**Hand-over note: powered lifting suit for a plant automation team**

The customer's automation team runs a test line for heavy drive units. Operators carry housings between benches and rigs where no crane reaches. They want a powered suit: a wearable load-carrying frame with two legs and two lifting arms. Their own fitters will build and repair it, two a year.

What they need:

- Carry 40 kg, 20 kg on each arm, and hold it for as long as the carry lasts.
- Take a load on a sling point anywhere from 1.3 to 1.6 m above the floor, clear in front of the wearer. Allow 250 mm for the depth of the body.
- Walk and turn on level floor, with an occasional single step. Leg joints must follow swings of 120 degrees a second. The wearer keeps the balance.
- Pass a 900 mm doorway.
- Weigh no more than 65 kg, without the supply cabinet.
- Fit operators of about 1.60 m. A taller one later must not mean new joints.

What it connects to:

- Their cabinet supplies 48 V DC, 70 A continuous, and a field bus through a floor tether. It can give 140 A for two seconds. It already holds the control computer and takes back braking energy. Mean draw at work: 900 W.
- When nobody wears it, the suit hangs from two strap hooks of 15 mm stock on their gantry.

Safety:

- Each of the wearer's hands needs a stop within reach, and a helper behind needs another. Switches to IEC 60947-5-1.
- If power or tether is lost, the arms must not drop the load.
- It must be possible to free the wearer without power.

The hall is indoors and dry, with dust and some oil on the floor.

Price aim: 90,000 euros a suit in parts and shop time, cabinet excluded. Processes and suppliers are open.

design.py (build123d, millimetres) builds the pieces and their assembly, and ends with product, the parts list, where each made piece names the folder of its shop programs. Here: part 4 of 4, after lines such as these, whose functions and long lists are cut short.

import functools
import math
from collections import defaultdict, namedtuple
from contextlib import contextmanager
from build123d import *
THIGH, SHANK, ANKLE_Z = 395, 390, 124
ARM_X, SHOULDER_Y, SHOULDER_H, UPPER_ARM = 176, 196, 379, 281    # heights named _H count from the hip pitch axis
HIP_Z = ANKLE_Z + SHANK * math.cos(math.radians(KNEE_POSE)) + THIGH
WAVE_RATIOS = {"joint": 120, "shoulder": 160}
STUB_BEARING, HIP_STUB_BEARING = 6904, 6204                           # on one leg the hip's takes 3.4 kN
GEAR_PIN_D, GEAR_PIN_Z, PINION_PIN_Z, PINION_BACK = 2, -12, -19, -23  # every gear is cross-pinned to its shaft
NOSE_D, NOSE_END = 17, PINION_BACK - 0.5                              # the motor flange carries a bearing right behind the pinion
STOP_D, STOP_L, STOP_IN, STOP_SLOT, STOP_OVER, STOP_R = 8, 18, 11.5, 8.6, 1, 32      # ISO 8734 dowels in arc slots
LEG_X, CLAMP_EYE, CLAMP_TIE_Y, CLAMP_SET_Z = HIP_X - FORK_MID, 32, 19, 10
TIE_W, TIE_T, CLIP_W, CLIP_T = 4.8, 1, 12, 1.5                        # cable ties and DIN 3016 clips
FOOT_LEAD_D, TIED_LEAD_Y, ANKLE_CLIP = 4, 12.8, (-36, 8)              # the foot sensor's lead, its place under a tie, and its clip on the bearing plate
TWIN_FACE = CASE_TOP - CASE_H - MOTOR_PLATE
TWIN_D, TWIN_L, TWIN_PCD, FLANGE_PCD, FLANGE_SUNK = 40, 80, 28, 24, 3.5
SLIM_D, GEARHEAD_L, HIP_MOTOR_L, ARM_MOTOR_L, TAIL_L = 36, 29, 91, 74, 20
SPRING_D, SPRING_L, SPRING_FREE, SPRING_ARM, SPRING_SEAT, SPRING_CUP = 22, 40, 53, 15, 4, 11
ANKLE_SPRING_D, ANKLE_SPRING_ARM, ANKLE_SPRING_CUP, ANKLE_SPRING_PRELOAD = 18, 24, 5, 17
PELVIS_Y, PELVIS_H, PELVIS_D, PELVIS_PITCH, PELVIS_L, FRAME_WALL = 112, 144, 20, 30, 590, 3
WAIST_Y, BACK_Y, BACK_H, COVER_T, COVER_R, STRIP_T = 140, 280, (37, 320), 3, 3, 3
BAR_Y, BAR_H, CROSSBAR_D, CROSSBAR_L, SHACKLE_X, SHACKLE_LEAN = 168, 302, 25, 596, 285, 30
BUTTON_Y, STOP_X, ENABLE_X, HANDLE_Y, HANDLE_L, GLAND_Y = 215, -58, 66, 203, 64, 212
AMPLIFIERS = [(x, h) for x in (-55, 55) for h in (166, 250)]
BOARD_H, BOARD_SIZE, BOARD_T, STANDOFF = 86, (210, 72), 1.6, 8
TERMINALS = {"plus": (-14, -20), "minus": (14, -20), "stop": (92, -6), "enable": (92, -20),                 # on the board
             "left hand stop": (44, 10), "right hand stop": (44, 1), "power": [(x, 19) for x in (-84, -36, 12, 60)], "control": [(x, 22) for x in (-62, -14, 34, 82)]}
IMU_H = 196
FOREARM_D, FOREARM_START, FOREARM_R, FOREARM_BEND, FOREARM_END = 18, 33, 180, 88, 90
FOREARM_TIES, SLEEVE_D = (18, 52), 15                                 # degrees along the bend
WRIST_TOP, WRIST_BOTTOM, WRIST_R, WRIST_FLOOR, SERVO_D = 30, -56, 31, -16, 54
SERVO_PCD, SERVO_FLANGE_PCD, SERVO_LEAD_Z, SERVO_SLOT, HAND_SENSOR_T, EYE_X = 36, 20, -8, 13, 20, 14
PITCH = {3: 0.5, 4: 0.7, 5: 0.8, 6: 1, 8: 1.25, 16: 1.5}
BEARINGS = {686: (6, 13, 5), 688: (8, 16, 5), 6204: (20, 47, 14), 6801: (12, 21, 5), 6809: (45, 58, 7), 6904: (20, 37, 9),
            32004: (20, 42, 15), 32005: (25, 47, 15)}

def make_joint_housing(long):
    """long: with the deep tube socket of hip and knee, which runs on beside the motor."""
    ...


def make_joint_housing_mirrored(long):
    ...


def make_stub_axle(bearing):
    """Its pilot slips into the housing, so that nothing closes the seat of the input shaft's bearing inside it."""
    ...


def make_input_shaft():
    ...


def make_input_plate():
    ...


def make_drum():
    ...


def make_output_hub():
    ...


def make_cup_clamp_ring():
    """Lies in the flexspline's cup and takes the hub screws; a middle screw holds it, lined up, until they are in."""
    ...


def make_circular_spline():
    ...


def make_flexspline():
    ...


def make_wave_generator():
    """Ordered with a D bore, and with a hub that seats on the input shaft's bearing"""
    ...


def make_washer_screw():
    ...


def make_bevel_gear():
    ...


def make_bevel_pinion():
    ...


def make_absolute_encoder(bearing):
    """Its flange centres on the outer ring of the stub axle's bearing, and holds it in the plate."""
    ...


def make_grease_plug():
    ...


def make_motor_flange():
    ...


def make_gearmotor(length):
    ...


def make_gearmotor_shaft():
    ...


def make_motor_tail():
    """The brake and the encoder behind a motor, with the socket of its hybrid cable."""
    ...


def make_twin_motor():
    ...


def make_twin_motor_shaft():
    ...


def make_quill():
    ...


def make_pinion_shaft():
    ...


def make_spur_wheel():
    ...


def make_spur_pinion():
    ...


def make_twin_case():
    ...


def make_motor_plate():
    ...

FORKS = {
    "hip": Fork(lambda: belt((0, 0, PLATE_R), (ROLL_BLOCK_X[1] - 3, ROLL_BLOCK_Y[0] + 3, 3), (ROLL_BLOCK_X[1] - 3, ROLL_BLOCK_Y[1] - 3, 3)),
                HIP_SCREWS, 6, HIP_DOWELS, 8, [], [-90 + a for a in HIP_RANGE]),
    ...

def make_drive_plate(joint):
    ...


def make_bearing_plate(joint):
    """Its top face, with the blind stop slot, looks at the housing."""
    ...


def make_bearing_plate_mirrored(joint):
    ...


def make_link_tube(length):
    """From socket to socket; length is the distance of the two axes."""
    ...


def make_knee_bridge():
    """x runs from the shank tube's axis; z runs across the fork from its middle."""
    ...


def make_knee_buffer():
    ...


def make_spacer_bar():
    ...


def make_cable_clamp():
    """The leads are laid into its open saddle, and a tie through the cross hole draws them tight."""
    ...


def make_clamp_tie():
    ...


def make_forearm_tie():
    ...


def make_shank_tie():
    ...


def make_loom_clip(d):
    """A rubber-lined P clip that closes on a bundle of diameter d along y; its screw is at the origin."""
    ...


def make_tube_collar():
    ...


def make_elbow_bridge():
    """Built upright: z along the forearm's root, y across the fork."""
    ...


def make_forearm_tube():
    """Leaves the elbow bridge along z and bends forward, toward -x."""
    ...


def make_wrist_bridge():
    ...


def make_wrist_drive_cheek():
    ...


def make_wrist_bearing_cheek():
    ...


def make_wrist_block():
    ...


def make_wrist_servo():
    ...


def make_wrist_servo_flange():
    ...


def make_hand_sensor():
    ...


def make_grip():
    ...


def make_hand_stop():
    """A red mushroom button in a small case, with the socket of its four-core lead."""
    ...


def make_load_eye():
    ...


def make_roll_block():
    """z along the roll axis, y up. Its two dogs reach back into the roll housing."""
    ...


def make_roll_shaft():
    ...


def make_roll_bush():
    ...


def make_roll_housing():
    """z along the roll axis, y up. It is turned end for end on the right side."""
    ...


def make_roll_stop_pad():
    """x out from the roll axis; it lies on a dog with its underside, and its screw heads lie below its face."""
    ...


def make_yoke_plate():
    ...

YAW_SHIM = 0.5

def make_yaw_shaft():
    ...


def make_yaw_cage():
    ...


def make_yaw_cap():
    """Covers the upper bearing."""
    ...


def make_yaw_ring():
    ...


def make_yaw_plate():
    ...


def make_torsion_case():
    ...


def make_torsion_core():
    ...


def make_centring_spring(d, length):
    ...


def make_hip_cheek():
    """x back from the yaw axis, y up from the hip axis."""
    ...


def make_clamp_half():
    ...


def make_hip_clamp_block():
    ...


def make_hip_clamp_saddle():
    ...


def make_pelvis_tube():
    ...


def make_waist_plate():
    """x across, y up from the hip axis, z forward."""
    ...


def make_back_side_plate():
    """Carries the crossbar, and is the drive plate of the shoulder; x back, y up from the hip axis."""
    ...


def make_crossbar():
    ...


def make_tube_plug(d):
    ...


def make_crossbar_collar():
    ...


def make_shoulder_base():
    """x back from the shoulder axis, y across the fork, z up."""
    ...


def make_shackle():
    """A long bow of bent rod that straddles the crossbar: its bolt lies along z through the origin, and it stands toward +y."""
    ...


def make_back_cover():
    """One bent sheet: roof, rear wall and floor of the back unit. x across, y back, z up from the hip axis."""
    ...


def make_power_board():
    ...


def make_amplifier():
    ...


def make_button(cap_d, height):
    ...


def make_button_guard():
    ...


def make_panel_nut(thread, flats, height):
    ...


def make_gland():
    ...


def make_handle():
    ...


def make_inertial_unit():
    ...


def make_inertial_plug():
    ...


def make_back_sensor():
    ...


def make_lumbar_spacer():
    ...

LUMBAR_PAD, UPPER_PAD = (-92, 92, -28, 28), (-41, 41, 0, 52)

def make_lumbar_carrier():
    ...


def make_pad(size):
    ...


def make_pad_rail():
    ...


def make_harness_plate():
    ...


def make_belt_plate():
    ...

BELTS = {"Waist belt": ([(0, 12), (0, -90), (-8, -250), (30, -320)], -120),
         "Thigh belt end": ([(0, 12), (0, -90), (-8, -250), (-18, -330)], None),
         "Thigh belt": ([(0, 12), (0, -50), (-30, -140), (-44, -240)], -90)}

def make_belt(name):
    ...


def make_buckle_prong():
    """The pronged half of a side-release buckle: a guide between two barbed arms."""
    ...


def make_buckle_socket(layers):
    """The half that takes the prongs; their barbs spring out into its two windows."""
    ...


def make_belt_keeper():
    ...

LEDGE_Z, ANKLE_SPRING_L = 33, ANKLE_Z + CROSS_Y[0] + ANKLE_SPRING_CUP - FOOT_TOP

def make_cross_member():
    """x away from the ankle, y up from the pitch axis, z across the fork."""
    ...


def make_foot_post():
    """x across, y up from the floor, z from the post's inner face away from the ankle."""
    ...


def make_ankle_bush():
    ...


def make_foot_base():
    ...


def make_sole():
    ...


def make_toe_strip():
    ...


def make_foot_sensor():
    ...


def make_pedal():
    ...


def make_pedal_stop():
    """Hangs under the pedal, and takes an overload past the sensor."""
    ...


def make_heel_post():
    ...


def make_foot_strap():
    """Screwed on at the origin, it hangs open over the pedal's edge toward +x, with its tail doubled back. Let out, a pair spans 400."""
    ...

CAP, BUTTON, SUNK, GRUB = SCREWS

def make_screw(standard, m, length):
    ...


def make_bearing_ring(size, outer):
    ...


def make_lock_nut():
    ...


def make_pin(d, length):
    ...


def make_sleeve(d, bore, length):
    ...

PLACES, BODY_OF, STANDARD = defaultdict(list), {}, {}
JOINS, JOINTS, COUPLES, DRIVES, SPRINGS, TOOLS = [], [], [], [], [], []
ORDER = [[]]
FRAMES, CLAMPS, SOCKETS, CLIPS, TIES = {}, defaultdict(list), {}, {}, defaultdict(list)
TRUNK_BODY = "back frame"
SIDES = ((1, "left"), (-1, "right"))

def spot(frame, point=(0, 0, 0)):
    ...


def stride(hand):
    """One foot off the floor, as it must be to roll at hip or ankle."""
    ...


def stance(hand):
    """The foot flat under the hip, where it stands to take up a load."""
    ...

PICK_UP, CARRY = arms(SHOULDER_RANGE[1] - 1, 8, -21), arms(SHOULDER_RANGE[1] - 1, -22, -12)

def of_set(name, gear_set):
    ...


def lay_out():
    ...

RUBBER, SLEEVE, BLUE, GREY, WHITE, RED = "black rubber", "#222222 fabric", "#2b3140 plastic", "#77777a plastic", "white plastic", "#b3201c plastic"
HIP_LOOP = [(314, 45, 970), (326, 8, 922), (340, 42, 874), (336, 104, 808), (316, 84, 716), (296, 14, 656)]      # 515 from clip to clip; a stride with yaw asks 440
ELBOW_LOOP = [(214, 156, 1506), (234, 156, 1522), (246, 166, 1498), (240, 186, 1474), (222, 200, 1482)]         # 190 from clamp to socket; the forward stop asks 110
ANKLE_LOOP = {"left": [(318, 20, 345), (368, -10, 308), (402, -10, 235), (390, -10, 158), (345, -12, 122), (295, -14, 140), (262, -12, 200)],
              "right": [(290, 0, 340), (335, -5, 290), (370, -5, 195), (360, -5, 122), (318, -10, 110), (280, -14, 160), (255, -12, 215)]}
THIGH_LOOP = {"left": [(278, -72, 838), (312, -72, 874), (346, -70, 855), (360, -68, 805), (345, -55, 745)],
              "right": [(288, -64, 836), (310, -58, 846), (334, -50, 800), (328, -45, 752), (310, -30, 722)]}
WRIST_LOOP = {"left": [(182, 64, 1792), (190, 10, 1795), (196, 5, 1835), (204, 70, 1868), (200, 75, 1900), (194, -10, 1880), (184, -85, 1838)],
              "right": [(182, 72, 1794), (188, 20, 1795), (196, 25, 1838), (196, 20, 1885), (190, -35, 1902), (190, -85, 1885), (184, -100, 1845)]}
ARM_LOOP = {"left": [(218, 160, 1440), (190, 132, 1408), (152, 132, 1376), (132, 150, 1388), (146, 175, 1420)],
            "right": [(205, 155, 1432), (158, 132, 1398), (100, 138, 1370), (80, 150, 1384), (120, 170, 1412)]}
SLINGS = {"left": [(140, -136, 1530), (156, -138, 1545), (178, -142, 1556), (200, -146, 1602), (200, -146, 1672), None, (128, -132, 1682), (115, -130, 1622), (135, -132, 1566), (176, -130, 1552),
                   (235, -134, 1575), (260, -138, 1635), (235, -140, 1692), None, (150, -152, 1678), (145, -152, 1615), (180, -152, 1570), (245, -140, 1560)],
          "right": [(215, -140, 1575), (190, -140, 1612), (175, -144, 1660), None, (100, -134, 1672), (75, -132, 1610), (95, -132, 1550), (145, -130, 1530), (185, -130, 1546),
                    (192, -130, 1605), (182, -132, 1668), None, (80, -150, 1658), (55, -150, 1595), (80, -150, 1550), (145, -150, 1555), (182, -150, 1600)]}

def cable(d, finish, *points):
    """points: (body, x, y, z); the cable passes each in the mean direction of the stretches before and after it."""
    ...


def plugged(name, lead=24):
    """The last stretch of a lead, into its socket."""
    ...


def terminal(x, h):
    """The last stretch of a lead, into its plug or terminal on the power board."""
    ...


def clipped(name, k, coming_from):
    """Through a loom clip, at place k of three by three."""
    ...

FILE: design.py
def loom(k, *stretches):
    """One lead of a bundle: at place k along stretches of points, and through the clips named between them."""
    route = []
    for stretch in stretches:
        if isinstance(stretch, str):
            route += clipped(stretch, k, route[-1])
        else:
            route += [(b, x + 6 * (k % 3 - 1), y + 4 * (k // 3 - 1), z + 4 * (k // 3 - 1)) for b, x, y, z in stretch]
    return route


def limb_cables(side, hand):
    trunk, thigh, shank, ankle, sole, upper, fore, wrist = TRUNK_BODY, *(f"{hand} {n}" for n in ("thigh", "shank", "ankle frame", "foot", "upper arm", "forearm", "wrist block"))
    on = lambda body, *points: [(body, side * x, y, z) for x, y, z in points]
    local = lambda body, frame, *points: [(body, *spot(FRAMES[f"{hand} {frame}"], p)) for p in points]
    (x, low), (_, high) = AMPLIFIERS[-2:]
    amplifier = lambda h, kind, k: plugged((side * x, h, kind, k), 20)[::-1]
    unit = lambda name: plugged(f"{hand} {name}")
    eye = lambda body, k, x, *heights: [(body, *spot(CLAMPS[body][k], (x, CLAMP_EYE, side * z))) for z in heights]
    round_twin = lambda body, frame, k: local(body, frame, *[(x, TWIN_FACE - TWIN_L - y + 7 * k, -side * z) for x, y, z in ((-26, 6, 50), (14, 4, 60), (56, 10, 52))])

    to_window = [on(trunk, (92, 236, 1050)), f"{hand} leg loom", on(trunk, (104, 188, 1042), (134, 184, 1030))]
    to_hip = [*to_window, on(trunk, (235, 180, 985), (296, 152, 974)), f"{hand} hip loom", on(trunk, *HIP_LOOP[:2]) + on(thigh, HIP_LOOP[2])]
    to_knee = [*to_hip, on(thigh, *HIP_LOOP[3:]), f"{hand} thigh loom", on(thigh, (316, 30, 555))]
    to_shank = [*to_knee, on(shank, (318, 40, 465))]
    thigh_loop, ankle_loop = on(thigh, *THIGH_LOOP[hand]), on(shank, *ANKLE_LOOP[hand])
    under_tie = lambda k, lane: [(shank, *spot(TIES[shank][k], (side * lane * FOOT_LEAD_D / 2, TIED_LEAD_Y, z))) for z in (TIE_W / 2, -TIE_W / 2)]
    down_shank = lambda lane: [*on(shank, (262, 24 - 3 * lane, 424)), *under_tie(0, lane), *on(shank, (256, 22 - 3 * lane, 366)),
                               *ankle_loop, *on(shank, (244 - 2 * lane, 6, 226), (237 - 2 * lane, 27, 200)), *under_tie(1, lane)]
    found = [cable(6, RUBBER, *amplifier(high, "motor", 0), *on(trunk, (40, 220, 1110)), *loom(4, *to_hip), *on(thigh, (326, 78, 812), (296, 62, 762)), *unit("hip motor")),
             cable(16, SLEEVE, *thigh_loop), cable(18, SLEEVE, *ankle_loop)]
    for k in (0, 1):
        motor = f"motor {1 + (k if side > 0 else 1 - k)}"
        found += [cable(6, (RUBBER, BLUE)[k], *amplifier(low, "motor", k), *loom((1, 7)[k], *to_hip), *on(thigh, (336, 60 - 7 * k, 790), (326, 8 - 7 * k, 712)), *thigh_loop[::-1],
                        *eye(thigh, 1, 6.4 * k - 3.2, 20, -17), *eye(thigh, 0, 6.4 * k - 3.2, 17, -17), *round_twin(thigh, "knee", k), *unit(f"knee {motor}")),
                  cable(6, (BLUE, RUBBER)[k], *amplifier(low, "motor", 2 + k), *loom((3, 5)[k], *to_shank), *on(shank, (296, 2 + 7 * k, 412)),
                        *eye(shank, 0, 6.4 * k - 3.2, 22, -17), *round_twin(shank, "ankle", k), *unit(f"ankle {motor}"))]
    found += [cable(3.5, RUBBER, *amplifier(low, "sensor", 0), *loom(0, *to_window), *on(trunk, (178, 190, 940), (205, 165, 800), (186, 105, 830), (190, 70, 915)), *unit("hip encoder")),
              cable(3.5, WHITE, *amplifier(low, "sensor", 1), *loom(8, *to_knee), *on(thigh, (262, 72, 555), (206, 54, 558)), *unit("knee encoder")),
              cable(3.5, GREY, *amplifier(low, "sensor", 2), *loom(6, *to_shank), *down_shank(1), *on(shank, (218, 38, 165)), *on(ankle, (194, 42, 180), (184, 72, 204)), *unit("ankle encoder")),
              cable(FOOT_LEAD_D, BLUE, *amplifier(low, "sensor", 3), *loom(2, *to_shank), *down_shank(-1),
                    *loom(4, on(shank, (228, 30, 162), (204, 14, 158)) + on(ankle, (184, 30, 166), (190, 56, 162)), f"{hand} foot lead", on(ankle, (200, 60, 78))),
                    *on(sole, (208.5, 54, 50), (186, 22, 27)), *unit("foot sensor"))]

    to_shoulder = [on(trunk, (92, 242, 1096)), f"{hand} arm loom", on(trunk, (102, 204, 1096), (132, 206, 1112))]
    outside = on(trunk, (205, 226, 1140), (234, 226, 1215))
    up_arm = outside + on(upper, (234, 224, 1320), (228, 216, 1410))
    tied = [(fore, *spot(at, (0, (FOREARM_D + SLEEVE_D) / 2, z))) for at in TIES[fore] for z in (-TIE_W, TIE_W)]
    to_wrist = up_arm + on(upper, (232, 220, 1540)) + on(fore, (218, 208, 1625)) + tied + on(fore, *WRIST_LOOP[hand])
    arm_loop = on(upper, *ARM_LOOP[hand])
    found += [cable(SLEEVE_D, SLEEVE, *to_wrist), cable(SLEEVE_D, SLEEVE, *arm_loop),
              cable(6, RUBBER, *amplifier(high, "motor", 1), *loom(3, *to_shoulder, on(trunk, (200, 240, 1140), (230, 240, 1215))), *on(upper, (222, 254, 1330), (200, 268, 1380)), *unit("shoulder motor")),
              cable(6, RUBBER, *amplifier(high, "motor", 2), *loom(5, *to_shoulder), *up_arm[:-1], *on(upper, (216, 176, 1356)), *eye(upper, 0, 3, -18, 18), *arm_loop,
                    *on(upper, (138, 215, 1432), (152, 266, 1432)), *unit("elbow motor")),
              cable(3.5, RUBBER, *amplifier(high, "sensor", 0), *loom(0, *to_shoulder), *on(trunk, (196, 206, 1134), (218, 196, 1185)), *unit("shoulder encoder")),
              cable(3, RED, *amplifier(high, "sensor", 1), *loom(6, *to_shoulder), *up_arm[:-1], *on(upper, (212, 182, 1356)), *eye(upper, 0, -3, -18, 18), *eye(upper, 1, 0, -18, 18),
                    *on(upper, *ELBOW_LOOP), *unit("elbow encoder")),
              cable(5, RED, *amplifier(high, "motor", 3), *loom(7, *to_shoulder), *to_wrist, *local(wrist, "wrist", (60, 28, SERVO_LEAD_Z)), *plugged(f"{hand} wrist servo", 14)),
              cable(4, WHITE, *terminal(*TERMINALS[f"{hand} hand stop"])[::-1], *on(trunk, (50, 196, 1030), (62, 214, 1100)), *loom(2, *to_shoulder), *to_wrist[:-1], *plugged(f"{hand} hand stop", 36)),
              cable(4, "#2f56b0 plastic", *amplifier(high, "sensor", 2), *loom(1, *to_shoulder), *to_wrist, *unit("hand sensor"))]
    hook = spot(FRAMES[f"{hand} wrist"], (EYE_X, WRIST_BOTTOM - 20, 0))
    sling = [(wrist, *hook) if p is None else on(wrist, p)[0] for p in SLINGS[hand]]      # the rubber load sling, coiled through the eye
    return found + [cable(8, RUBBER, *sling)]


def cables():
    on = lambda *points: [(TRUNK_BODY, *p) for p in points]
    gland = lambda x, y: on(*[(x, GLAND_Y + y, HIP_Z + BACK_H[0] + h) for h in (-40, 16)])
    right_low, right_high, left_low, left_high = AMPLIFIERS
    found = [cable(28, SLEEVE, *gland(0, 0)[::-1], *on((0, 216, 700), (0, 226, 440), (-6, 262, 215), (-40, 370, 34), (-165, 435, 14), (-340, 446, 14), (-455, 515, 14), (-540, 605, 14))),
             cable(9, RED, *gland(-6, 3), *terminal(*TERMINALS["plus"])), cable(9, RUBBER, *gland(6, 3), *terminal(*TERMINALS["minus"])),
             cable(5, GREY, *gland(0, -7), *on((-12, 206, 1000)), *plugged((*right_low, "bus", 0)))]
    for k, (x, h) in enumerate((right_high, right_low, left_low, left_high)):
        for kind, d, finish in (("power", 8, RED), ("control", 4, GREY)):
            start, end = terminal(*TERMINALS[kind][k])[::-1], plugged((x, h, kind, 0))
            found.append(cable(d, finish, *start, *on(((start[0][1] + end[0][1]) / 2, 212 - 18 * (h > left_low[1]), (start[0][3] + end[0][3]) / 2)), *end))
    for a, b in (((*right_low, "bus", 1), (*left_low, "bus", 0)), ((*left_low, "bus", 1), (*left_high, "bus", 1)), ((*left_high, "bus", 0), (*right_high, "bus", 0))):
        start, end = plugged(a)[::-1], plugged(b)
        found.append(cable(4, GREY, *start, *on(((start[0][1] + end[0][1]) / 2 * 0.8, 200, (start[0][3] + end[0][3]) / 2)), *end))
    for x, name in ((STOP_X, "stop"), (ENABLE_X, "enable")):
        found.append(cable(5, RED, *on((x, BUTTON_Y, HIP_Z + BACK_H[1] - 42), (x, 205, 1140), (x / 2 + 40, 196, 1105), (80, 198, 1010)), *terminal(*TERMINALS[name])))
    found += [cable(3, WHITE, *on((43, 120, HIP_Z + IMU_H), (90, 112, 1098), (150, 118, 1110), (172, 126, 1160), (152, 134, 1205), (140, 130, 1165), (105, 140, 1100), (86, 190, 1112)),
                    *plugged((*left_high, "sensor", 4))),
              cable(3, WHITE, *plugged("back sensor")[::-1], *on((95, 122, 915), (158, 120, 920), (186, 92, 990), (190, 84, 1060), (168, 100, 1120), (148, 136, 1200), (160, 128, 1150),
                                                                (110, 146, 1098), (78, 190, 1104)), *plugged((*left_high, "sensor", 3)))]
    return found + [c for side, hand in SIDES for c in limb_cables(side, hand)]


# ================================================================ pieces: maker, its arguments, and what the piece is
BLACK, BRIGHT, STEEL, DARK_STEEL = "#141414 anodised", "aluminium", "steel", "blackened steel"
A7075, A6061, A5052, ALLOY = "aluminium 7075-T6", "aluminium 6061-T6", "aluminium 5052-H32", "alloy steel 42CrMo4"
GEAR_STEEL = "case-hardening steel 16MnCr5"
MADE = {
    "Joint housing": (make_joint_housing, (False,), A7075, BLACK),
    "Joint housing mirrored": (make_joint_housing_mirrored, (False,), A7075, BLACK),
    "Thigh housing": (make_joint_housing, (True,), A7075, BLACK),
    "Thigh housing mirrored": (make_joint_housing_mirrored, (True,), A7075, BLACK),
    "Stub axle": (make_stub_axle, (STUB_BEARING,), A7075, BRIGHT),
    "Hip stub axle": (make_stub_axle, (HIP_STUB_BEARING,), A7075, BRIGHT),
    "Input shaft": (make_input_shaft, (), ALLOY, STEEL),
    "Input plate": (make_input_plate, (), A7075, BRIGHT),
    "Drum": (make_drum, (), A7075, BLACK),
    "Output hub": (make_output_hub, (), A7075, BLACK),
    "Cup clamp ring": (make_cup_clamp_ring, (), ALLOY, STEEL),
    "Motor flange": (make_motor_flange, (), A7075, BRIGHT),
    "Quill": (make_quill, (), A7075, BLACK),
    "Pinion shaft": (make_pinion_shaft, (), ALLOY, STEEL),
    "Spur wheel": (make_spur_wheel, (), GEAR_STEEL, STEEL),
    "Spur pinion": (make_spur_pinion, (), GEAR_STEEL, STEEL),
    "Twin case": (make_twin_case, (), A6061, BLACK),
    "Motor plate": (make_motor_plate, (), A6061, BLACK),
    **{f"{joint.capitalize()} drive plate": (make_drive_plate, (joint,), A7075, BLACK) for joint in FORKS if joint != "shoulder"},
    **{f"{joint.capitalize()} bearing plate": (make_bearing_plate, (joint,), A7075, BLACK) for joint in FORKS},
    **{f"{joint.capitalize()} bearing plate mirrored": (make_bearing_plate_mirrored, (joint,), A7075, BLACK) for joint in FORKS},
    "Thigh tube": (make_link_tube, (THIGH,), ALLOY, DARK_STEEL),
    "Shank tube": (make_link_tube, (SHANK,), ALLOY, DARK_STEEL),
    "Arm tube": (make_link_tube, (UPPER_ARM,), ALLOY, DARK_STEEL),
    "Knee bridge": (make_knee_bridge, (), A7075, BLACK),
    "Spacer bar": (make_spacer_bar, (), A6061, BLACK),
    "Cable clamp": (make_cable_clamp, (), A6061, BLACK),
    "Tube collar": (make_tube_collar, (), A6061, BRIGHT),
    "Elbow bridge": (make_elbow_bridge, (), A7075, BLACK),
    "Forearm tube": (make_forearm_tube, (), ALLOY, "nickel steel"),
    "Wrist bridge": (make_wrist_bridge, (), A6061, BRIGHT),
    "Wrist drive cheek": (make_wrist_drive_cheek, (), A6061, BRIGHT),
    "Wrist bearing cheek": (make_wrist_bearing_cheek, (), A6061, BRIGHT),
    "Wrist block": (make_wrist_block, (), A6061, BLACK),
    "Grip": (make_grip, (), A6061, BRIGHT),
    "Roll block": (make_roll_block, (), A7075, BLACK),
    "Roll shaft": (make_roll_shaft, (), ALLOY, STEEL),
    "Roll bush": (make_roll_bush, (), "phosphor bronze", "bronze"),
    "Roll housing": (make_roll_housing, (), A7075, BLACK),
    "Roll stop pad": (make_roll_stop_pad, (), "acetal (POM)", "black plastic"),
    "Yoke plate": (make_yoke_plate, (), A7075, BLACK),
    "Yaw shaft": (make_yaw_shaft, (), ALLOY, STEEL),
    "Yaw cage": (make_yaw_cage, (), A7075, BLACK),
    "Yaw cap": (make_yaw_cap, (), A5052, BLACK),
    "Yaw ring": (make_yaw_ring, (), A7075, "#b08d3c anodised"),
    "Yaw plate": (make_yaw_plate, (), A7075, BLACK),
    "Centring spring": (make_centring_spring, (SPRING_D, SPRING_L), "spring steel", DARK_STEEL),
    "Ankle spring": (make_centring_spring, (ANKLE_SPRING_D, ANKLE_SPRING_L), "spring steel", DARK_STEEL),
    "Hip cheek": (make_hip_cheek, (), A6061, BLACK),
    "Clamp half": (make_clamp_half, (), A7075, BLACK),
    "Hip clamp block": (make_hip_clamp_block, (), A6061, BLACK),
    "Hip clamp saddle": (make_hip_clamp_saddle, (), A6061, BLACK),
    "Pelvis tube": (make_pelvis_tube, (), ALLOY, DARK_STEEL),
    "Waist plate": (make_waist_plate, (), A7075, BLACK),
    "Back side plate": (make_back_side_plate, (), A7075, BLACK),
    "Crossbar": (make_crossbar, (), A6061, BLACK),
    "Crossbar collar": (make_crossbar_collar, (), A6061, BRIGHT),
    "Shoulder base": (make_shoulder_base, (), A6061, BLACK),
    "Shackle": (make_shackle, (), "stainless steel 304", "stainless steel"),
    "Back cover": (make_back_cover, (), A5052, BLACK),
    "Power board": (make_power_board, (), "FR4", "green"),
    "Lumbar spacer": (make_lumbar_spacer, (), A6061, BLACK),
    "Lumbar carrier": (make_lumbar_carrier, (), A7075, BLACK),
    "Lumbar pad": (make_pad, (LUMBAR_PAD,), "foam", "#1c1c1c foam"),
    "Upper pad": (make_pad, (UPPER_PAD,), "foam", "#1c1c1c foam"),
    "Pad rail": (make_pad_rail, (), A7075, BLACK),
    "Harness plate": (make_harness_plate, (), A5052, BRIGHT),
    "Belt plate": (make_belt_plate, (), A7075, BRIGHT),
    "Cross member": (make_cross_member, (), A7075, BLACK),
    "Foot post": (make_foot_post, (), A7075, BLACK),
    "Ankle bush": (make_ankle_bush, (), "phosphor bronze", "bronze"),
    "Foot base": (make_foot_base, (), A7075, BLACK),
    "Sole": (make_sole, (), "rubber NBR", "black rubber"),
    "Toe strip": (make_toe_strip, (), A5052, BRIGHT),
    "Pedal": (make_pedal, (), A7075, BLACK),
    "Pedal stop": (make_pedal_stop, (), A6061, BLACK),
    "Heel post": (make_heel_post, (), A6061, BLACK),
}

IMU = "inertial sensor unit, 5 V, with its circular plug"
HIP_MOTOR = "brushless gear motor 36 mm, 48 V 300 W, 16000 rpm, gearhead 3.7:1, power-off brake 0.3 N m with hand release, encoder 1000 counts"
ARM_MOTOR = "brushless gear motor 36 mm, 48 V 200 W, 16000 rpm, gearhead 8:1, 0.84 N m at its output, power-off brake 0.1 N m with hand release, encoder 1000 counts"
LEG_MOTOR = "brushless motor 40 mm, 48 V 170 W, 9000 rpm, power-off brake 0.3 N m with hand release, encoder 1000 counts"
SERVO = "servo actuator 54 mm, 48 V 50 W, strain wave size 14, 100:1, absolute encoder"
TORSION = "rubber torsion spring element 42 x 26, 0.2 N m a degree"
STRAPS = {    # as ordered, the grams of the webbing, and the half of the buckle
    "Waist belt": ("webbing strap 25 x 540 with eyelet, keeper and adjustable side-release buckle, pronged half", 20, (make_buckle_prong, ())),
    "Waist belt end": ("webbing strap 25 x 540 with eyelet, keeper and adjustable side-release buckle, socket half", 20, (make_buckle_socket, (2,))),
    "Thigh belt": ("webbing strap 25 x 410 with eyelet and adjustable side-release buckle, pronged half", 15, (make_buckle_prong, ())),
    "Thigh belt end": ("webbing strap 25 x 340 with eyelet and sewn-on side-release buckle, socket half", 13, (make_buckle_socket, (1,))),
    "Foot strap": ("webbing strap 25 x 200 with eyelet and adjustable side-release buckle, pronged half", 8, (make_buckle_prong, ())),
    "Foot strap end": ("webbing strap 25 x 200 with eyelet and adjustable side-release buckle, socket half", 8, (make_buckle_socket, (2,))),
}
GREY_WEB, BLACK_PLASTIC = "#8c8c86 fabric", "black plastic"


def male(d, pitch, z0, z1):
    return {"threads": [{"male": True, "d": d, "pitch": pitch, "from": [0, 0, z0], "to": [0, 0, z1]}]}


def female(d, pitch, z0, z1):
    return {"threads": [{"male": False, "d": d, "pitch": pitch, "from": [0, 0, z0], "to": [0, 0, z1]}]}


UNITS = {    # maker, arguments, what is ordered, material, finish, grams, and further words
    **{of_set(name, gear_set): (maker, (), f"strain wave gear component set, size 25, {ratio}:1", "steel", finish, grams, {}) for gear_set, ratio in WAVE_RATIOS.items()
       for name, maker, finish, grams in (("Circular spline", make_circular_spline, DARK_STEEL, 195), ("Flexspline", make_flexspline, STEEL, 50), ("Wave generator", make_wave_generator, STEEL, 175))},
    "Bevel gear": (make_bevel_gear, (), "straight bevel gear module 1, 24 teeth, bore 8, cross-drilled, teeth hardened", "steel", STEEL, 14, {}),
    "Bevel pinion": (make_bevel_pinion, (), "straight bevel pinion module 1, 16 teeth, bore 6, cross-drilled, teeth hardened", "steel", STEEL, 11, {}),
    "Absolute encoder": (make_absolute_encoder, (STUB_BEARING,), "magnetic absolute encoder 42 mm, 14 bit, 5 V", "aluminium", BLACK, 24, {}),
    "Hip absolute encoder": (make_absolute_encoder, (HIP_STUB_BEARING,), "magnetic absolute encoder 52 mm, 14 bit, 5 V", "aluminium", BLACK, 32, {}),
    "Encoder magnet": (make_pin, (6, 3), "disc magnet 6 x 3, NdFeB N35, diametrically magnetised", "NdFeB", "chrome", 0.6, {}),
    "Stop pin": (make_pin, (STOP_D + 0.01, STOP_L), "dowel pin ISO 8734 8 m6 x 18, hardened", "steel", STEEL, 7, {}),
    "Pinion spacer": (make_sleeve, (10, 8.1, 17), "bearing spacer 8 x 10 x 17", "steel", STEEL, 4, {}),
    "Pinion shim": (make_sleeve, (8, 6.1, PINION_BACK - NOSE_END), "shim ring 6 x 8 x 0.5", "steel", STEEL, 0.1, {}),
    "Yaw shim": (make_sleeve, (28, 20.1, YAW_SHIM), "shim ring DIN 988 20 x 28, chosen for 0.02 of end play", "steel", STEEL, 1, {}),
    "Washer screw M4x8": (make_washer_screw, (), "cap screw M4x8 with captive large washer ISO 10644, thread lock", "steel", "zinc steel", 2, male(4, 0.7, 0, -7)),
    "Bright grease plug": (make_grease_plug, (), "screw plug DIN 908 M16x1.5, aluminium", "aluminium", BRIGHT, 8, male(16, 1.5, 0, -12)),
    "Black grease plug": (make_grease_plug, (), "screw plug DIN 908 M16x1.5, aluminium, black", "aluminium", BLACK, 8, male(16, 1.5, 0, -12)),
    "Hip gearmotor": (make_gearmotor, (HIP_MOTOR_L,), HIP_MOTOR, "steel", STEEL, 520, {}),
    "Hip gearmotor shaft": (make_gearmotor_shaft, (), HIP_MOTOR, "steel", STEEL, 9, {}),
    "Hip motor tail": (make_motor_tail, (), HIP_MOTOR, "steel", "black paint", 90, {}),
    "Arm gearmotor": (make_gearmotor, (ARM_MOTOR_L,), ARM_MOTOR, "steel", STEEL, 400, {}),
    "Arm gearmotor shaft": (make_gearmotor_shaft, (), ARM_MOTOR, "steel", STEEL, 9, {}),
    "Arm motor tail": (make_motor_tail, (), ARM_MOTOR, "steel", "black paint", 70, {}),
    "Leg motor": (make_twin_motor, (), LEG_MOTOR, "steel", STEEL, 560, {}),
    "Leg motor shaft": (make_twin_motor_shaft, (), LEG_MOTOR, "steel", STEEL, 6, {}),
    "Leg motor tail": (make_motor_tail, (), LEG_MOTOR, "steel", "black paint", 90, {}),
    "Wrist servo": (make_wrist_servo, (), SERVO, "aluminium", BRIGHT, 370, {}),
    "Wrist servo flange": (make_wrist_servo_flange, (), SERVO, "steel", STEEL, 60, {}),
    "Knee buffer": (make_knee_buffer, (), "rubber buffer 30 x 15 with M6 stud", "rubber NR", "black rubber", 18, male(6, 1, 0, -10)),
    "Clamp tie": (make_clamp_tie, (), "cable tie 4.8 x 120", "PA6", BLACK_PLASTIC, 1, {}),
    "Forearm tie": (make_forearm_tie, (), "cable tie 4.8 x 160", "PA6", BLACK_PLASTIC, 1, {}),
    "Shank tie": (make_shank_tie, (), "cable tie 4.8 x 120", "PA6", BLACK_PLASTIC, 1, {}),
    **{f"Loom clip {d}": (make_loom_clip, (d,), f"cable clamp DIN 3016, rubber-lined, {d} x 12", "aluminium", "black rubber", d // 4, {}) for d in (FOOT_LEAD_D, 15, 20)},
    "Hand force sensor": (make_hand_sensor, (), "six-axis force sensor 200 N, 5 V", "aluminium", BRIGHT, 70, {}),
    "Load eye": (make_load_eye, (), "eye bolt DIN 580 M6, stainless", "stainless steel", "stainless steel", 25, male(6, 1, 0, -12)),
    "Torsion spring case": (make_torsion_case, (), TORSION, "aluminium", BRIGHT, 45, {}),
    "Torsion spring core": (make_torsion_core, (), TORSION, "aluminium", BRIGHT, 20, {}),
    "Crossbar plug": (make_tube_plug, (CROSSBAR_D,), "round tube plug 25 mm", "LDPE", BLACK_PLASTIC, 2, {}),

    "Pelvis tube plug": (make_tube_plug, (PELVIS_D,), "round tube plug 20 mm", "LDPE", BLACK_PLASTIC, 1, {}),
    "Servo amplifier": (make_amplifier, (), "four-axis servo amplifier 48 V, 15 A an axis, with two-channel safe torque off, safe brake outputs and sensor inputs", "aluminium", BLACK, 210, {}),
    "Stop button": (make_button, (40, 34), "emergency stop button 22 mm, two break contacts 48 V 3 A", "ABS", "#c8201a plastic", 50, male(22, 1, 0, -16)),
    "Hand stop button": (make_hand_stop, (), "emergency stop button 16 mm in a case, two break contacts 48 V 2 A", "ABS", "#c8201a plastic", 25, {}),
    "Enable button": (make_button, (24, 20), "momentary push button 22 mm, make contact 48 V 3 A", "ABS", "#1f9c6a plastic", 30, male(22, 1, 0, -16)),
    "Stop button guard": (make_button_guard, (), "button base 22 mm, black", "ABS", BLACK_PLASTIC, 5, {}),
    "Enable button guard": (make_button_guard, (), "button base 22 mm, yellow", "ABS", "#d8d020 plastic", 5, {}),
    "Button nut": (make_panel_nut, (22, 28, 5), "panel nut M22x1", "PA6", BLACK_PLASTIC, 2, female(22, 1, 0, 5)),
    "Tether gland": (make_gland, (), "cable gland M40x1.5 with strain relief", "PA6", BLACK_PLASTIC, 45, male(40, 1.5, 0, -14)),
    "Gland nut": (make_panel_nut, (40, 46, 6), "gland nut M40x1.5", "PA6", BLACK_PLASTIC, 6, female(40, 1.5, 0, 6)),
    "Handle": (make_handle, (), "bow handle 64 mm, M4", "aluminium", "chrome", 12, {}),
    "Inertial unit": (make_inertial_unit, (), IMU, "aluminium", "brass", 45, {}),
    "Inertial unit plug": (make_inertial_plug, (), IMU, "zinc", "chrome", 20, {}),
    "Back force sensor": (make_back_sensor, (), "six-axis force sensor 500 N, 5 V", "aluminium", BRIGHT, 110, {}),
    "Foot force sensor": (make_foot_sensor, (), "six-axis force sensor, 2 kN along its axis, 1 kN across, 150 N m, 5 V", "aluminium", BRIGHT, 380, {}),
    **{name: (make_belt, (name,), STRAPS[name][0], "fabric", GREY_WEB, STRAPS[name][1], {}) for name in BELTS},
    "Waist belt end": (make_belt, ("Waist belt",), STRAPS["Waist belt end"][0], "fabric", GREY_WEB, STRAPS["Waist belt end"][1], {}),
    **{name: (make_foot_strap, (), STRAPS[name][0], "fabric", GREY_WEB, STRAPS[name][1], {}) for name in ("Foot strap", "Foot strap end")},
    **{f"{name} buckle": (*half, order, "acetal (POM)", BLACK_PLASTIC, 6, {}) for name, (order, _, half) in STRAPS.items()},
    **{f"{name} keeper": (make_belt_keeper, (), STRAPS[name][0], "acetal (POM)", BLACK_PLASTIC, 1, {}) for name in ("Waist belt", "Waist belt end")},
    "Washer M8": (make_sleeve, (24, 8.4, 2), "large washer ISO 7093 M8", "steel", "zinc steel", 6, {}),
    **{f"Bearing {size} {race} ring": (make_bearing_ring, (size, race == "outer"),
                                        ("tapered roller bearing {} X with sealing ring" if size > 30000 else "ball bearing {}-2RS").format(size)
                                        + " C3" * (size == 688)      # both its rings are pressed, and it runs fast
                                        + ", {} x {} x {}".format(*BEARINGS[size]), "steel", STEEL, grams, {})
       for size, masses in {688: (2.4, 1.4), 6809: (24, 16), 6904: (24, 12), 32004: (68, 30), 32005: (78, 36)}.items() for race, grams in zip(("outer", "inner"), masses)},
}


BRIDGES = {"Hip": "Roll block", "Knee": "Knee bridge", "Ankle": "Cross member", "Shoulder": "Shoulder base", "Elbow": "Elbow bridge"}
REAMED_TOGETHER = [
    *([plate, bridge] for joint, bridge in BRIDGES.items() for plate in MADE if plate.startswith((f"{joint} drive plate", f"{joint} bearing plate"))),
    ["Back side plate", "Shoulder base"], ["Hip cheek", "Yaw plate"], ["Hip cheek", "Hip clamp block"], ["Foot base", "Foot post"],
    ["Hip clamp block", "Pelvis tube"], ["Hip clamp saddle", "Pelvis tube"], ["Hip clamp block", "Hip clamp saddle"],
    ["Spur wheel", "Pinion shaft"],      # bought gears and motor shafts are reamed for their cross pins in the same way
]


def threads(maker, args):
    tapped = [h for h in maker.made(*args).holes if h.kind == "tap"]
    return {"threads": [{"male": False, "d": h.d, "pitch": PITCH[h.d], "from": list(h.at), "to": [a + b * h.depth for a, b in zip(h.at, h.along)]} for h in tapped]} if tapped else {}


def pieces():
    listed = {name: {"folder": name.lower().replace(" ", "_"), "material": material, "finish": finish, **threads(maker, args)} for name, (maker, args, material, finish) in MADE.items()}
    for name, (maker, args, order, material, finish, grams, more) in UNITS.items():
        listed[name] = {"bought": order, "material": material, "finish": finish, "grams": grams, **threads(maker, args), **more}
    for name, order in STANDARD.items():
        listed[name] = {"bought": order, "finish": "stainless steel" if name.startswith(("Countersunk", "Dowel")) and "class" not in name else "zinc steel" if "plated" in name else DARK_STEEL}
    for size in BEARINGS:
        for race in ("outer", "inner"):
            listed.setdefault(f"Bearing {size} {race} ring", {"bought": f"BEARING {size}"})
    return {**listed, "Lock nut M6": {"bought": "ISO7040 M6"}, "Standoff": {"bought": f"STANDOFF M3x{STANDOFF}"}}


def copies(name, shape):
    return [at * shape for at in PLACES[name]]


if __name__ == "__main__":
    lay_out()
    assembly = Compound(children=[
        *copies("Joint housing", make_joint_housing(False)),  # Joint housing
        *copies("Joint housing mirrored", make_joint_housing_mirrored(False)),  # Joint housing mirrored
        *copies("Thigh housing", make_joint_housing(True)),  # Thigh housing
        *copies("Thigh housing mirrored", make_joint_housing_mirrored(True)),  # Thigh housing mirrored
        *copies("Stub axle", make_stub_axle(STUB_BEARING)),  # Stub axle
        *copies("Hip stub axle", make_stub_axle(HIP_STUB_BEARING)),  # Hip stub axle
        *copies("Input shaft", make_input_shaft()),  # Input shaft
        *copies("Input plate", make_input_plate()),  # Input plate
        *copies("Drum", make_drum()),  # Drum
        *copies("Output hub", make_output_hub()),  # Output hub
        *copies("Cup clamp ring", make_cup_clamp_ring()),  # Cup clamp ring
        *copies("Motor flange", make_motor_flange()),  # Motor flange
        *copies("Quill", make_quill()),  # Quill
        *copies("Pinion shaft", make_pinion_shaft()),  # Pinion shaft
        *copies("Spur wheel", make_spur_wheel()),  # Spur wheel
        *copies("Spur pinion", make_spur_pinion()),  # Spur pinion
        *copies("Twin case", make_twin_case()),  # Twin case
        *copies("Motor plate", make_motor_plate()),  # Motor plate
        *copies("Hip drive plate", make_drive_plate("hip")),  # Hip drive plate
        *copies("Knee drive plate", make_drive_plate("knee")),  # Knee drive plate
        *copies("Ankle drive plate", make_drive_plate("ankle")),  # Ankle drive plate
        *copies("Elbow drive plate", make_drive_plate("elbow")),  # Elbow drive plate
        *copies("Hip bearing plate", make_bearing_plate("hip")),  # Hip bearing plate
        *copies("Knee bearing plate", make_bearing_plate("knee")),  # Knee bearing plate
        *copies("Ankle bearing plate", make_bearing_plate("ankle")),  # Ankle bearing plate
        *copies("Shoulder bearing plate", make_bearing_plate("shoulder")),  # Shoulder bearing plate
        *copies("Elbow bearing plate", make_bearing_plate("elbow")),  # Elbow bearing plate
        *copies("Hip bearing plate mirrored", make_bearing_plate_mirrored("hip")),  # Hip bearing plate mirrored
        *copies("Knee bearing plate mirrored", make_bearing_plate_mirrored("knee")),  # Knee bearing plate mirrored
        *copies("Ankle bearing plate mirrored", make_bearing_plate_mirrored("ankle")),  # Ankle bearing plate mirrored
        *copies("Shoulder bearing plate mirrored", make_bearing_plate_mirrored("shoulder")),  # Shoulder bearing plate mirrored
        *copies("Elbow bearing plate mirrored", make_bearing_plate_mirrored("elbow")),  # Elbow bearing plate mirrored
        *copies("Thigh tube", make_link_tube(THIGH)),  # Thigh tube
        *copies("Shank tube", make_link_tube(SHANK)),  # Shank tube
        *copies("Arm tube", make_link_tube(UPPER_ARM)),  # Arm tube
        *copies("Knee bridge", make_knee_bridge()),  # Knee bridge
        *copies("Spacer bar", make_spacer_bar()),  # Spacer bar
        *copies("Cable clamp", make_cable_clamp()),  # Cable clamp
        *copies("Tube collar", make_tube_collar()),  # Tube collar
        *copies("Elbow bridge", make_elbow_bridge()),  # Elbow bridge
        *copies("Forearm tube", make_forearm_tube()),  # Forearm tube
        *copies("Wrist bridge", make_wrist_bridge()),  # Wrist bridge
        *copies("Wrist drive cheek", make_wrist_drive_cheek()),  # Wrist drive cheek
        *copies("Wrist bearing cheek", make_wrist_bearing_cheek()),  # Wrist bearing cheek
        *copies("Wrist block", make_wrist_block()),  # Wrist block
        *copies("Grip", make_grip()),  # Grip
        *copies("Roll block", make_roll_block()),  # Roll block
        *copies("Roll shaft", make_roll_shaft()),  # Roll shaft
        *copies("Roll bush", make_roll_bush()),  # Roll bush
        *copies("Roll housing", make_roll_housing()),  # Roll housing
        *copies("Roll stop pad", make_roll_stop_pad()),  # Roll stop pad
        *copies("Yoke plate", make_yoke_plate()),  # Yoke plate
        *copies("Yaw shaft", make_yaw_shaft()),  # Yaw shaft
        *copies("Yaw cage", make_yaw_cage()),  # Yaw cage
        *copies("Yaw cap", make_yaw_cap()),  # Yaw cap
        *copies("Yaw ring", make_yaw_ring()),  # Yaw ring
        *copies("Yaw plate", make_yaw_plate()),  # Yaw plate
        *copies("Centring spring", make_centring_spring(SPRING_D, SPRING_L)),  # Centring spring
        *copies("Ankle spring", make_centring_spring(ANKLE_SPRING_D, ANKLE_SPRING_L)),  # Ankle spring
        *copies("Hip cheek", make_hip_cheek()),  # Hip cheek
        *copies("Clamp half", make_clamp_half()),  # Clamp half
        *copies("Hip clamp block", make_hip_clamp_block()),  # Hip clamp block
        *copies("Hip clamp saddle", make_hip_clamp_saddle()),  # Hip clamp saddle
        *copies("Pelvis tube", make_pelvis_tube()),  # Pelvis tube
        *copies("Waist plate", make_waist_plate()),  # Waist plate
        *copies("Back side plate", make_back_side_plate()),  # Back side plate
        *copies("Crossbar", make_crossbar()),  # Crossbar
        *copies("Crossbar collar", make_crossbar_collar()),  # Crossbar collar
        *copies("Shoulder base", make_shoulder_base()),  # Shoulder base
        *copies("Shackle", make_shackle()),  # Shackle
        *copies("Back cover", make_back_cover()),  # Back cover
        *copies("Power board", make_power_board()),  # Power board
        *copies("Lumbar spacer", make_lumbar_spacer()),  # Lumbar spacer
        *copies("Lumbar carrier", make_lumbar_carrier()),  # Lumbar carrier
        *copies("Lumbar pad", make_pad(LUMBAR_PAD)),  # Lumbar pad
        *copies("Upper pad", make_pad(UPPER_PAD)),  # Upper pad
        *copies("Pad rail", make_pad_rail()),  # Pad rail
        *copies("Harness plate", make_harness_plate()),  # Harness plate
        *copies("Belt plate", make_belt_plate()),  # Belt plate
        *copies("Cross member", make_cross_member()),  # Cross member
        *copies("Foot post", make_foot_post()),  # Foot post
        *copies("Ankle bush", make_ankle_bush()),  # Ankle bush
        *copies("Foot base", make_foot_base()),  # Foot base
        *copies("Sole", make_sole()),  # Sole
        *copies("Toe strip", make_toe_strip()),  # Toe strip
        *copies("Pedal", make_pedal()),  # Pedal
        *copies("Pedal stop", make_pedal_stop()),  # Pedal stop
        *copies("Heel post", make_heel_post()),  # Heel post
        *copies("Circular spline", make_circular_spline()),  # Circular spline
        *copies("Flexspline", make_flexspline()),  # Flexspline
        *copies("Wave generator", make_wave_generator()),  # Wave generator
        *copies("Shoulder circular spline", make_circular_spline()),  # Shoulder circular spline
        *copies("Shoulder flexspline", make_flexspline()),  # Shoulder flexspline
        *copies("Shoulder wave generator", make_wave_generator()),  # Shoulder wave generator
        *copies("Bevel gear", make_bevel_gear()),  # Bevel gear
        *copies("Bevel pinion", make_bevel_pinion()),  # Bevel pinion
        *copies("Absolute encoder", make_absolute_encoder(STUB_BEARING)),  # Absolute encoder
        *copies("Hip absolute encoder", make_absolute_encoder(HIP_STUB_BEARING)),  # Hip absolute encoder
        *copies("Stop pin", make_pin(STOP_D + 0.01, STOP_L)),  # Stop pin
        *copies("Pinion spacer", make_sleeve(10, 8.1, 17)),  # Pinion spacer
        *copies("Pinion shim", make_sleeve(8, 6.1, PINION_BACK - NOSE_END)),  # Pinion shim
        *copies("Yaw shim", make_sleeve(28, 20.1, YAW_SHIM)),  # Yaw shim
        *copies("Washer screw M4x8", make_washer_screw()),  # Washer screw M4x8
        *copies("Bright grease plug", make_grease_plug()),  # Bright grease plug
        *copies("Black grease plug", make_grease_plug()),  # Black grease plug
        *copies("Hip gearmotor", make_gearmotor(HIP_MOTOR_L)),  # Hip gearmotor
        *copies("Hip gearmotor shaft", make_gearmotor_shaft()),  # Hip gearmotor shaft
        *copies("Hip motor tail", make_motor_tail()),  # Hip motor tail
        *copies("Arm gearmotor", make_gearmotor(ARM_MOTOR_L)),  # Arm gearmotor
        *copies("Arm gearmotor shaft", make_gearmotor_shaft()),  # Arm gearmotor shaft
        *copies("Arm motor tail", make_motor_tail()),  # Arm motor tail
        *copies("Leg motor", make_twin_motor()),  # Leg motor
        *copies("Leg motor shaft", make_twin_motor_shaft()),  # Leg motor shaft
        *copies("Leg motor tail", make_motor_tail()),  # Leg motor tail
        *copies("Wrist servo", make_wrist_servo()),  # Wrist servo
        *copies("Wrist servo flange", make_wrist_servo_flange()),  # Wrist servo flange
        *copies("Knee buffer", make_knee_buffer()),  # Knee buffer
        *copies("Clamp tie", make_clamp_tie()),  # Clamp tie
        *copies("Forearm tie", make_forearm_tie()),  # Forearm tie
        *copies("Shank tie", make_shank_tie()),  # Shank tie
        *copies("Loom clip 4", make_loom_clip(FOOT_LEAD_D)),  # Loom clip 4
        *copies("Loom clip 15", make_loom_clip(15)),  # Loom clip 15
        *copies("Loom clip 20", make_loom_clip(20)),  # Loom clip 20
        *copies("Hand force sensor", make_hand_sensor()),  # Hand force sensor
        *copies("Load eye", make_load_eye()),  # Load eye
        *copies("Torsion spring case", make_torsion_case()),  # Torsion spring case
        *copies("Torsion spring core", make_torsion_core()),  # Torsion spring core
        *copies("Crossbar plug", make_tube_plug(CROSSBAR_D)),  # Crossbar plug
        *copies("Pelvis tube plug", make_tube_plug(PELVIS_D)),  # Pelvis tube plug
        *copies("Servo amplifier", make_amplifier()),  # Servo amplifier
        *copies("Stop button", make_button(40, 34)),  # Stop button
        *copies("Hand stop button", make_hand_stop()),  # Hand stop button
        *copies("Enable button", make_button(24, 20)),  # Enable button
        *copies("Stop button guard", make_button_guard()),  # Stop button guard
        *copies("Enable button guard", make_button_guard()),  # Enable button guard
        *copies("Button nut", make_panel_nut(22, 28, 5)),  # Button nut
        *copies("Tether gland", make_gland()),  # Tether gland
        *copies("Gland nut", make_panel_nut(40, 46, 6)),  # Gland nut
        *copies("Handle", make_handle()),  # Handle
        *copies("Inertial unit", make_inertial_unit()),  # Inertial unit
        *copies("Inertial unit plug", make_inertial_plug()),  # Inertial unit plug
        *copies("Back force sensor", make_back_sensor()),  # Back force sensor
        *copies("Foot force sensor", make_foot_sensor()),  # Foot force sensor
        *copies("Waist belt", make_belt("Waist belt")),  # Waist belt
        *copies("Thigh belt end", make_belt("Thigh belt end")),  # Thigh belt end
        *copies("Thigh belt", make_belt("Thigh belt")),  # Thigh belt
        *copies("Waist belt end", make_belt("Waist belt")),  # Waist belt end
        *copies("Foot strap", make_foot_strap()),  # Foot strap
        *copies("Foot strap end", make_foot_strap()),  # Foot strap end
        *copies("Waist belt buckle", make_buckle_prong()),  # Waist belt buckle
        *copies("Waist belt end buckle", make_buckle_socket(2)),  # Waist belt end buckle
        *copies("Thigh belt buckle", make_buckle_prong()),  # Thigh belt buckle
        *copies("Thigh belt end buckle", make_buckle_socket(1)),  # Thigh belt end buckle
        *copies("Foot strap buckle", make_buckle_prong()),  # Foot strap buckle
        *copies("Foot strap end buckle", make_buckle_socket(2)),  # Foot strap end buckle
        *copies("Waist belt keeper", make_belt_keeper()),  # Waist belt keeper
        *copies("Waist belt end keeper", make_belt_keeper()),  # Waist belt end keeper
        *copies("Washer M8", make_sleeve(24, 8.4, 2)),  # Washer M8
        *copies("Bearing 6809 outer ring", make_bearing_ring(6809, True)),  # Bearing 6809 outer ring
        *copies("Bearing 6809 inner ring", make_bearing_ring(6809, False)),  # Bearing 6809 inner ring
        *copies("Bearing 6904 outer ring", make_bearing_ring(6904, True)),  # Bearing 6904 outer ring
        *copies("Bearing 6904 inner ring", make_bearing_ring(6904, False)),  # Bearing 6904 inner ring
        *copies("Bearing 32004 outer ring", make_bearing_ring(32004, True)),  # Bearing 32004 outer ring
        *copies("Bearing 32004 inner ring", make_bearing_ring(32004, False)),  # Bearing 32004 inner ring
        *copies("Bearing 32005 outer ring", make_bearing_ring(32005, True)),  # Bearing 32005 outer ring
        *copies("Bearing 32005 inner ring", make_bearing_ring(32005, False)),  # Bearing 32005 inner ring
        *copies("Bearing 6204 inner ring", make_bearing_ring(6204, False)),  # Bearing 6204 inner ring
        *copies("Bearing 6204 outer ring", make_bearing_ring(6204, True)),  # Bearing 6204 outer ring
        *copies("Bearing 6801 inner ring", make_bearing_ring(6801, False)),  # Bearing 6801 inner ring
        *copies("Bearing 6801 outer ring", make_bearing_ring(6801, True)),  # Bearing 6801 outer ring
        *copies("Bearing 686 inner ring", make_bearing_ring(686, False)),  # Bearing 686 inner ring
        *copies("Bearing 686 outer ring", make_bearing_ring(686, True)),  # Bearing 686 outer ring
        *copies("Bearing 688 inner ring", make_bearing_ring(688, False)),  # Bearing 688 inner ring
        *copies("Bearing 688 outer ring", make_bearing_ring(688, True)),  # Bearing 688 outer ring
        *copies("Button screw M3x6, thread lock", make_screw(BUTTON, 3, 6)),  # Button screw M3x6, thread lock
        *copies("Button screw M4x10, thread lock", make_screw(BUTTON, 4, 10)),  # Button screw M4x10, thread lock
        *copies("Button screw M4x12, thread lock", make_screw(BUTTON, 4, 12)),  # Button screw M4x12, thread lock
        *copies("Button screw M4x16, thread lock", make_screw(BUTTON, 4, 16)),  # Button screw M4x16, thread lock
        *copies("Button screw M4x8, thread lock", make_screw(BUTTON, 4, 8)),  # Button screw M4x8, thread lock
        *copies("Button screw M5x10, thread lock", make_screw(BUTTON, 5, 10)),  # Button screw M5x10, thread lock
        *copies("Button screw M5x16, thread lock", make_screw(BUTTON, 5, 16)),  # Button screw M5x16, thread lock
        *copies("Button screw M5x8, thread lock", make_screw(BUTTON, 5, 8)),  # Button screw M5x8, thread lock
        *copies("Button screw M6x16, thread lock", make_screw(BUTTON, 6, 16)),  # Button screw M6x16, thread lock
        *copies("Button screw M6x25, thread lock", make_screw(BUTTON, 6, 25)),  # Button screw M6x25, thread lock
        *copies("Cap screw M3x10", make_screw(CAP, 3, 10)),  # Cap screw M3x10
        *copies("Cap screw M3x8, thread lock", make_screw(CAP, 3, 8)),  # Cap screw M3x8, thread lock
        *copies("Cap screw M4x10", make_screw(CAP, 4, 10)),  # Cap screw M4x10
        *copies("Cap screw M4x10, thread lock", make_screw(CAP, 4, 10)),  # Cap screw M4x10, thread lock
        *copies("Cap screw M4x14", make_screw(CAP, 4, 14)),  # Cap screw M4x14
        *copies("Cap screw M4x16", make_screw(CAP, 4, 16)),  # Cap screw M4x16
        *copies("Cap screw M4x30", make_screw(CAP, 4, 30)),  # Cap screw M4x30
        *copies("Cap screw M5x16", make_screw(CAP, 5, 16)),  # Cap screw M5x16
        *copies("Cap screw M5x20, thread lock", make_screw(CAP, 5, 20)),  # Cap screw M5x20, thread lock
        *copies("Cap screw M5x30", make_screw(CAP, 5, 30)),  # Cap screw M5x30
        *copies("Cap screw M5x45", make_screw(CAP, 5, 45)),  # Cap screw M5x45
        *copies("Cap screw M6x14, class 12.9, thread lock", make_screw(CAP, 6, 14)),  # Cap screw M6x14, class 12.9, thread lock
        *copies("Cap screw M6x16", make_screw(CAP, 6, 16)),  # Cap screw M6x16
        *copies("Cap screw M6x20, class 12.9, thread lock", make_screw(CAP, 6, 20)),  # Cap screw M6x20, class 12.9, thread lock
        *copies("Cap screw M6x20, plated, thread lock", make_screw(CAP, 6, 20)),  # Cap screw M6x20, plated, thread lock
        *copies("Cap screw M6x20, thread lock", make_screw(CAP, 6, 20)),  # Cap screw M6x20, thread lock
        *copies("Cap screw M6x30, thread lock", make_screw(CAP, 6, 30)),  # Cap screw M6x30, thread lock
        *copies("Cap screw M6x40, plated", make_screw(CAP, 6, 40)),  # Cap screw M6x40, plated
        *copies("Cap screw M8x16, plated, thread lock", make_screw(CAP, 8, 16)),  # Cap screw M8x16, plated, thread lock
        *copies("Cap screw M8x30, thread lock", make_screw(CAP, 8, 30)),  # Cap screw M8x30, thread lock
        *copies("Countersunk screw M3x10, thread lock", make_screw(SUNK, 3, 10)),  # Countersunk screw M3x10, thread lock
        *copies("Countersunk screw M3x12, nylon patch", make_screw(SUNK, 3, 12)),  # Countersunk screw M3x12, nylon patch
        *copies("Countersunk screw M3x12, thread lock", make_screw(SUNK, 3, 12)),  # Countersunk screw M3x12, thread lock
        *copies("Countersunk screw M3x20, thread lock", make_screw(SUNK, 3, 20)),  # Countersunk screw M3x20, thread lock
        *copies("Countersunk screw M4x10, class 10.9, thread lock", make_screw(SUNK, 4, 10)),  # Countersunk screw M4x10, class 10.9, thread lock
        *copies("Countersunk screw M4x12, thread lock", make_screw(SUNK, 4, 12)),  # Countersunk screw M4x12, thread lock
        *copies("Countersunk screw M4x30, thread lock", make_screw(SUNK, 4, 30)),  # Countersunk screw M4x30, thread lock
        *copies("Countersunk screw M6x35, class 10.9, thread lock", make_screw(SUNK, 6, 35)),  # Countersunk screw M6x35, class 10.9, thread lock
        *copies("Dowel pin 12x14", make_pin(12, 14)),  # Dowel pin 12x14
        *copies("Dowel pin 16x36", make_pin(16, 36)),  # Dowel pin 16x36
        *copies("Dowel pin 2x12", make_pin(2, 12)),  # Dowel pin 2x12
        *copies("Dowel pin 2x16", make_pin(2, 16)),  # Dowel pin 2x16
        *copies("Dowel pin 3x10", make_pin(3, 10)),  # Dowel pin 3x10
        *copies("Dowel pin 5x24", make_pin(5, 24)),  # Dowel pin 5x24
        *copies("Dowel pin 5x40", make_pin(5, 40)),  # Dowel pin 5x40
        *copies("Dowel pin 6x14", make_pin(6, 14)),  # Dowel pin 6x14
        *copies("Dowel pin 6x20", make_pin(6, 20)),  # Dowel pin 6x20
        *copies("Dowel pin 6x40", make_pin(6, 40)),  # Dowel pin 6x40
        *copies("Dowel pin 8x20", make_pin(8, 20)),  # Dowel pin 8x20
        *copies("Encoder magnet", make_pin(6, 3)),  # Encoder magnet
        *copies("Lock nut M6", make_lock_nut()),  # Lock nut M6
        *copies("Set screw M4x10, thread lock", make_screw(GRUB, 4, 10)),  # Set screw M4x10, thread lock
        *copies("Set screw M4x4, thread lock", make_screw(GRUB, 4, 4)),  # Set screw M4x4, thread lock
        *copies("Set screw M5x6, thread lock", make_screw(GRUB, 5, 6)),  # Set screw M5x6, thread lock
        *copies("Set screw M6x10, thread lock", make_screw(GRUB, 6, 10)),  # Set screw M6x10, thread lock
        *copies("Standoff", make_sleeve(4.2, 3, STANDOFF)),  # Standoff
    ])

    product = {
        "name": "Powered suit: load-carrying exoskeleton robot with two legs and two lifting arms",
        "yearly": 2,
        "pieces": pieces(),
        "bodies": {body: [copy for copy, own in BODY_OF.items() if own == body] for body in dict.fromkeys(BODY_OF.values())},
        "joins": JOINS,
        "joints": JOINTS,
        "couples": COUPLES,
        "springs": SPRINGS,
        "drives": DRIVES,
        "tools": TOOLS,
        "balances": True,      # the operator keeps the balance, not the controller; unworn, it hangs from its shackles
        "cables": cables(),
        "order": ORDER[0],
        "show": [
            *({"move": pose(hand), "seconds": 0.7} for _, hand in SIDES for pose in (stride, stance)),
            {"move": PICK_UP, "seconds": 1.1},
            {"move": CARRY, "seconds": 0.8},
            *({"move": pose("left"), "seconds": 0.7} for pose in (stride, stance)),
        ],
        "spec": {"grams": 52000, "volts": 48, "watts": 900},
        "tolerances": {"together": REAMED_TOGETHER},
        "carries": [{"on": ["Load eye-1", "Load eye-2"], "newtons": 400}],
    }
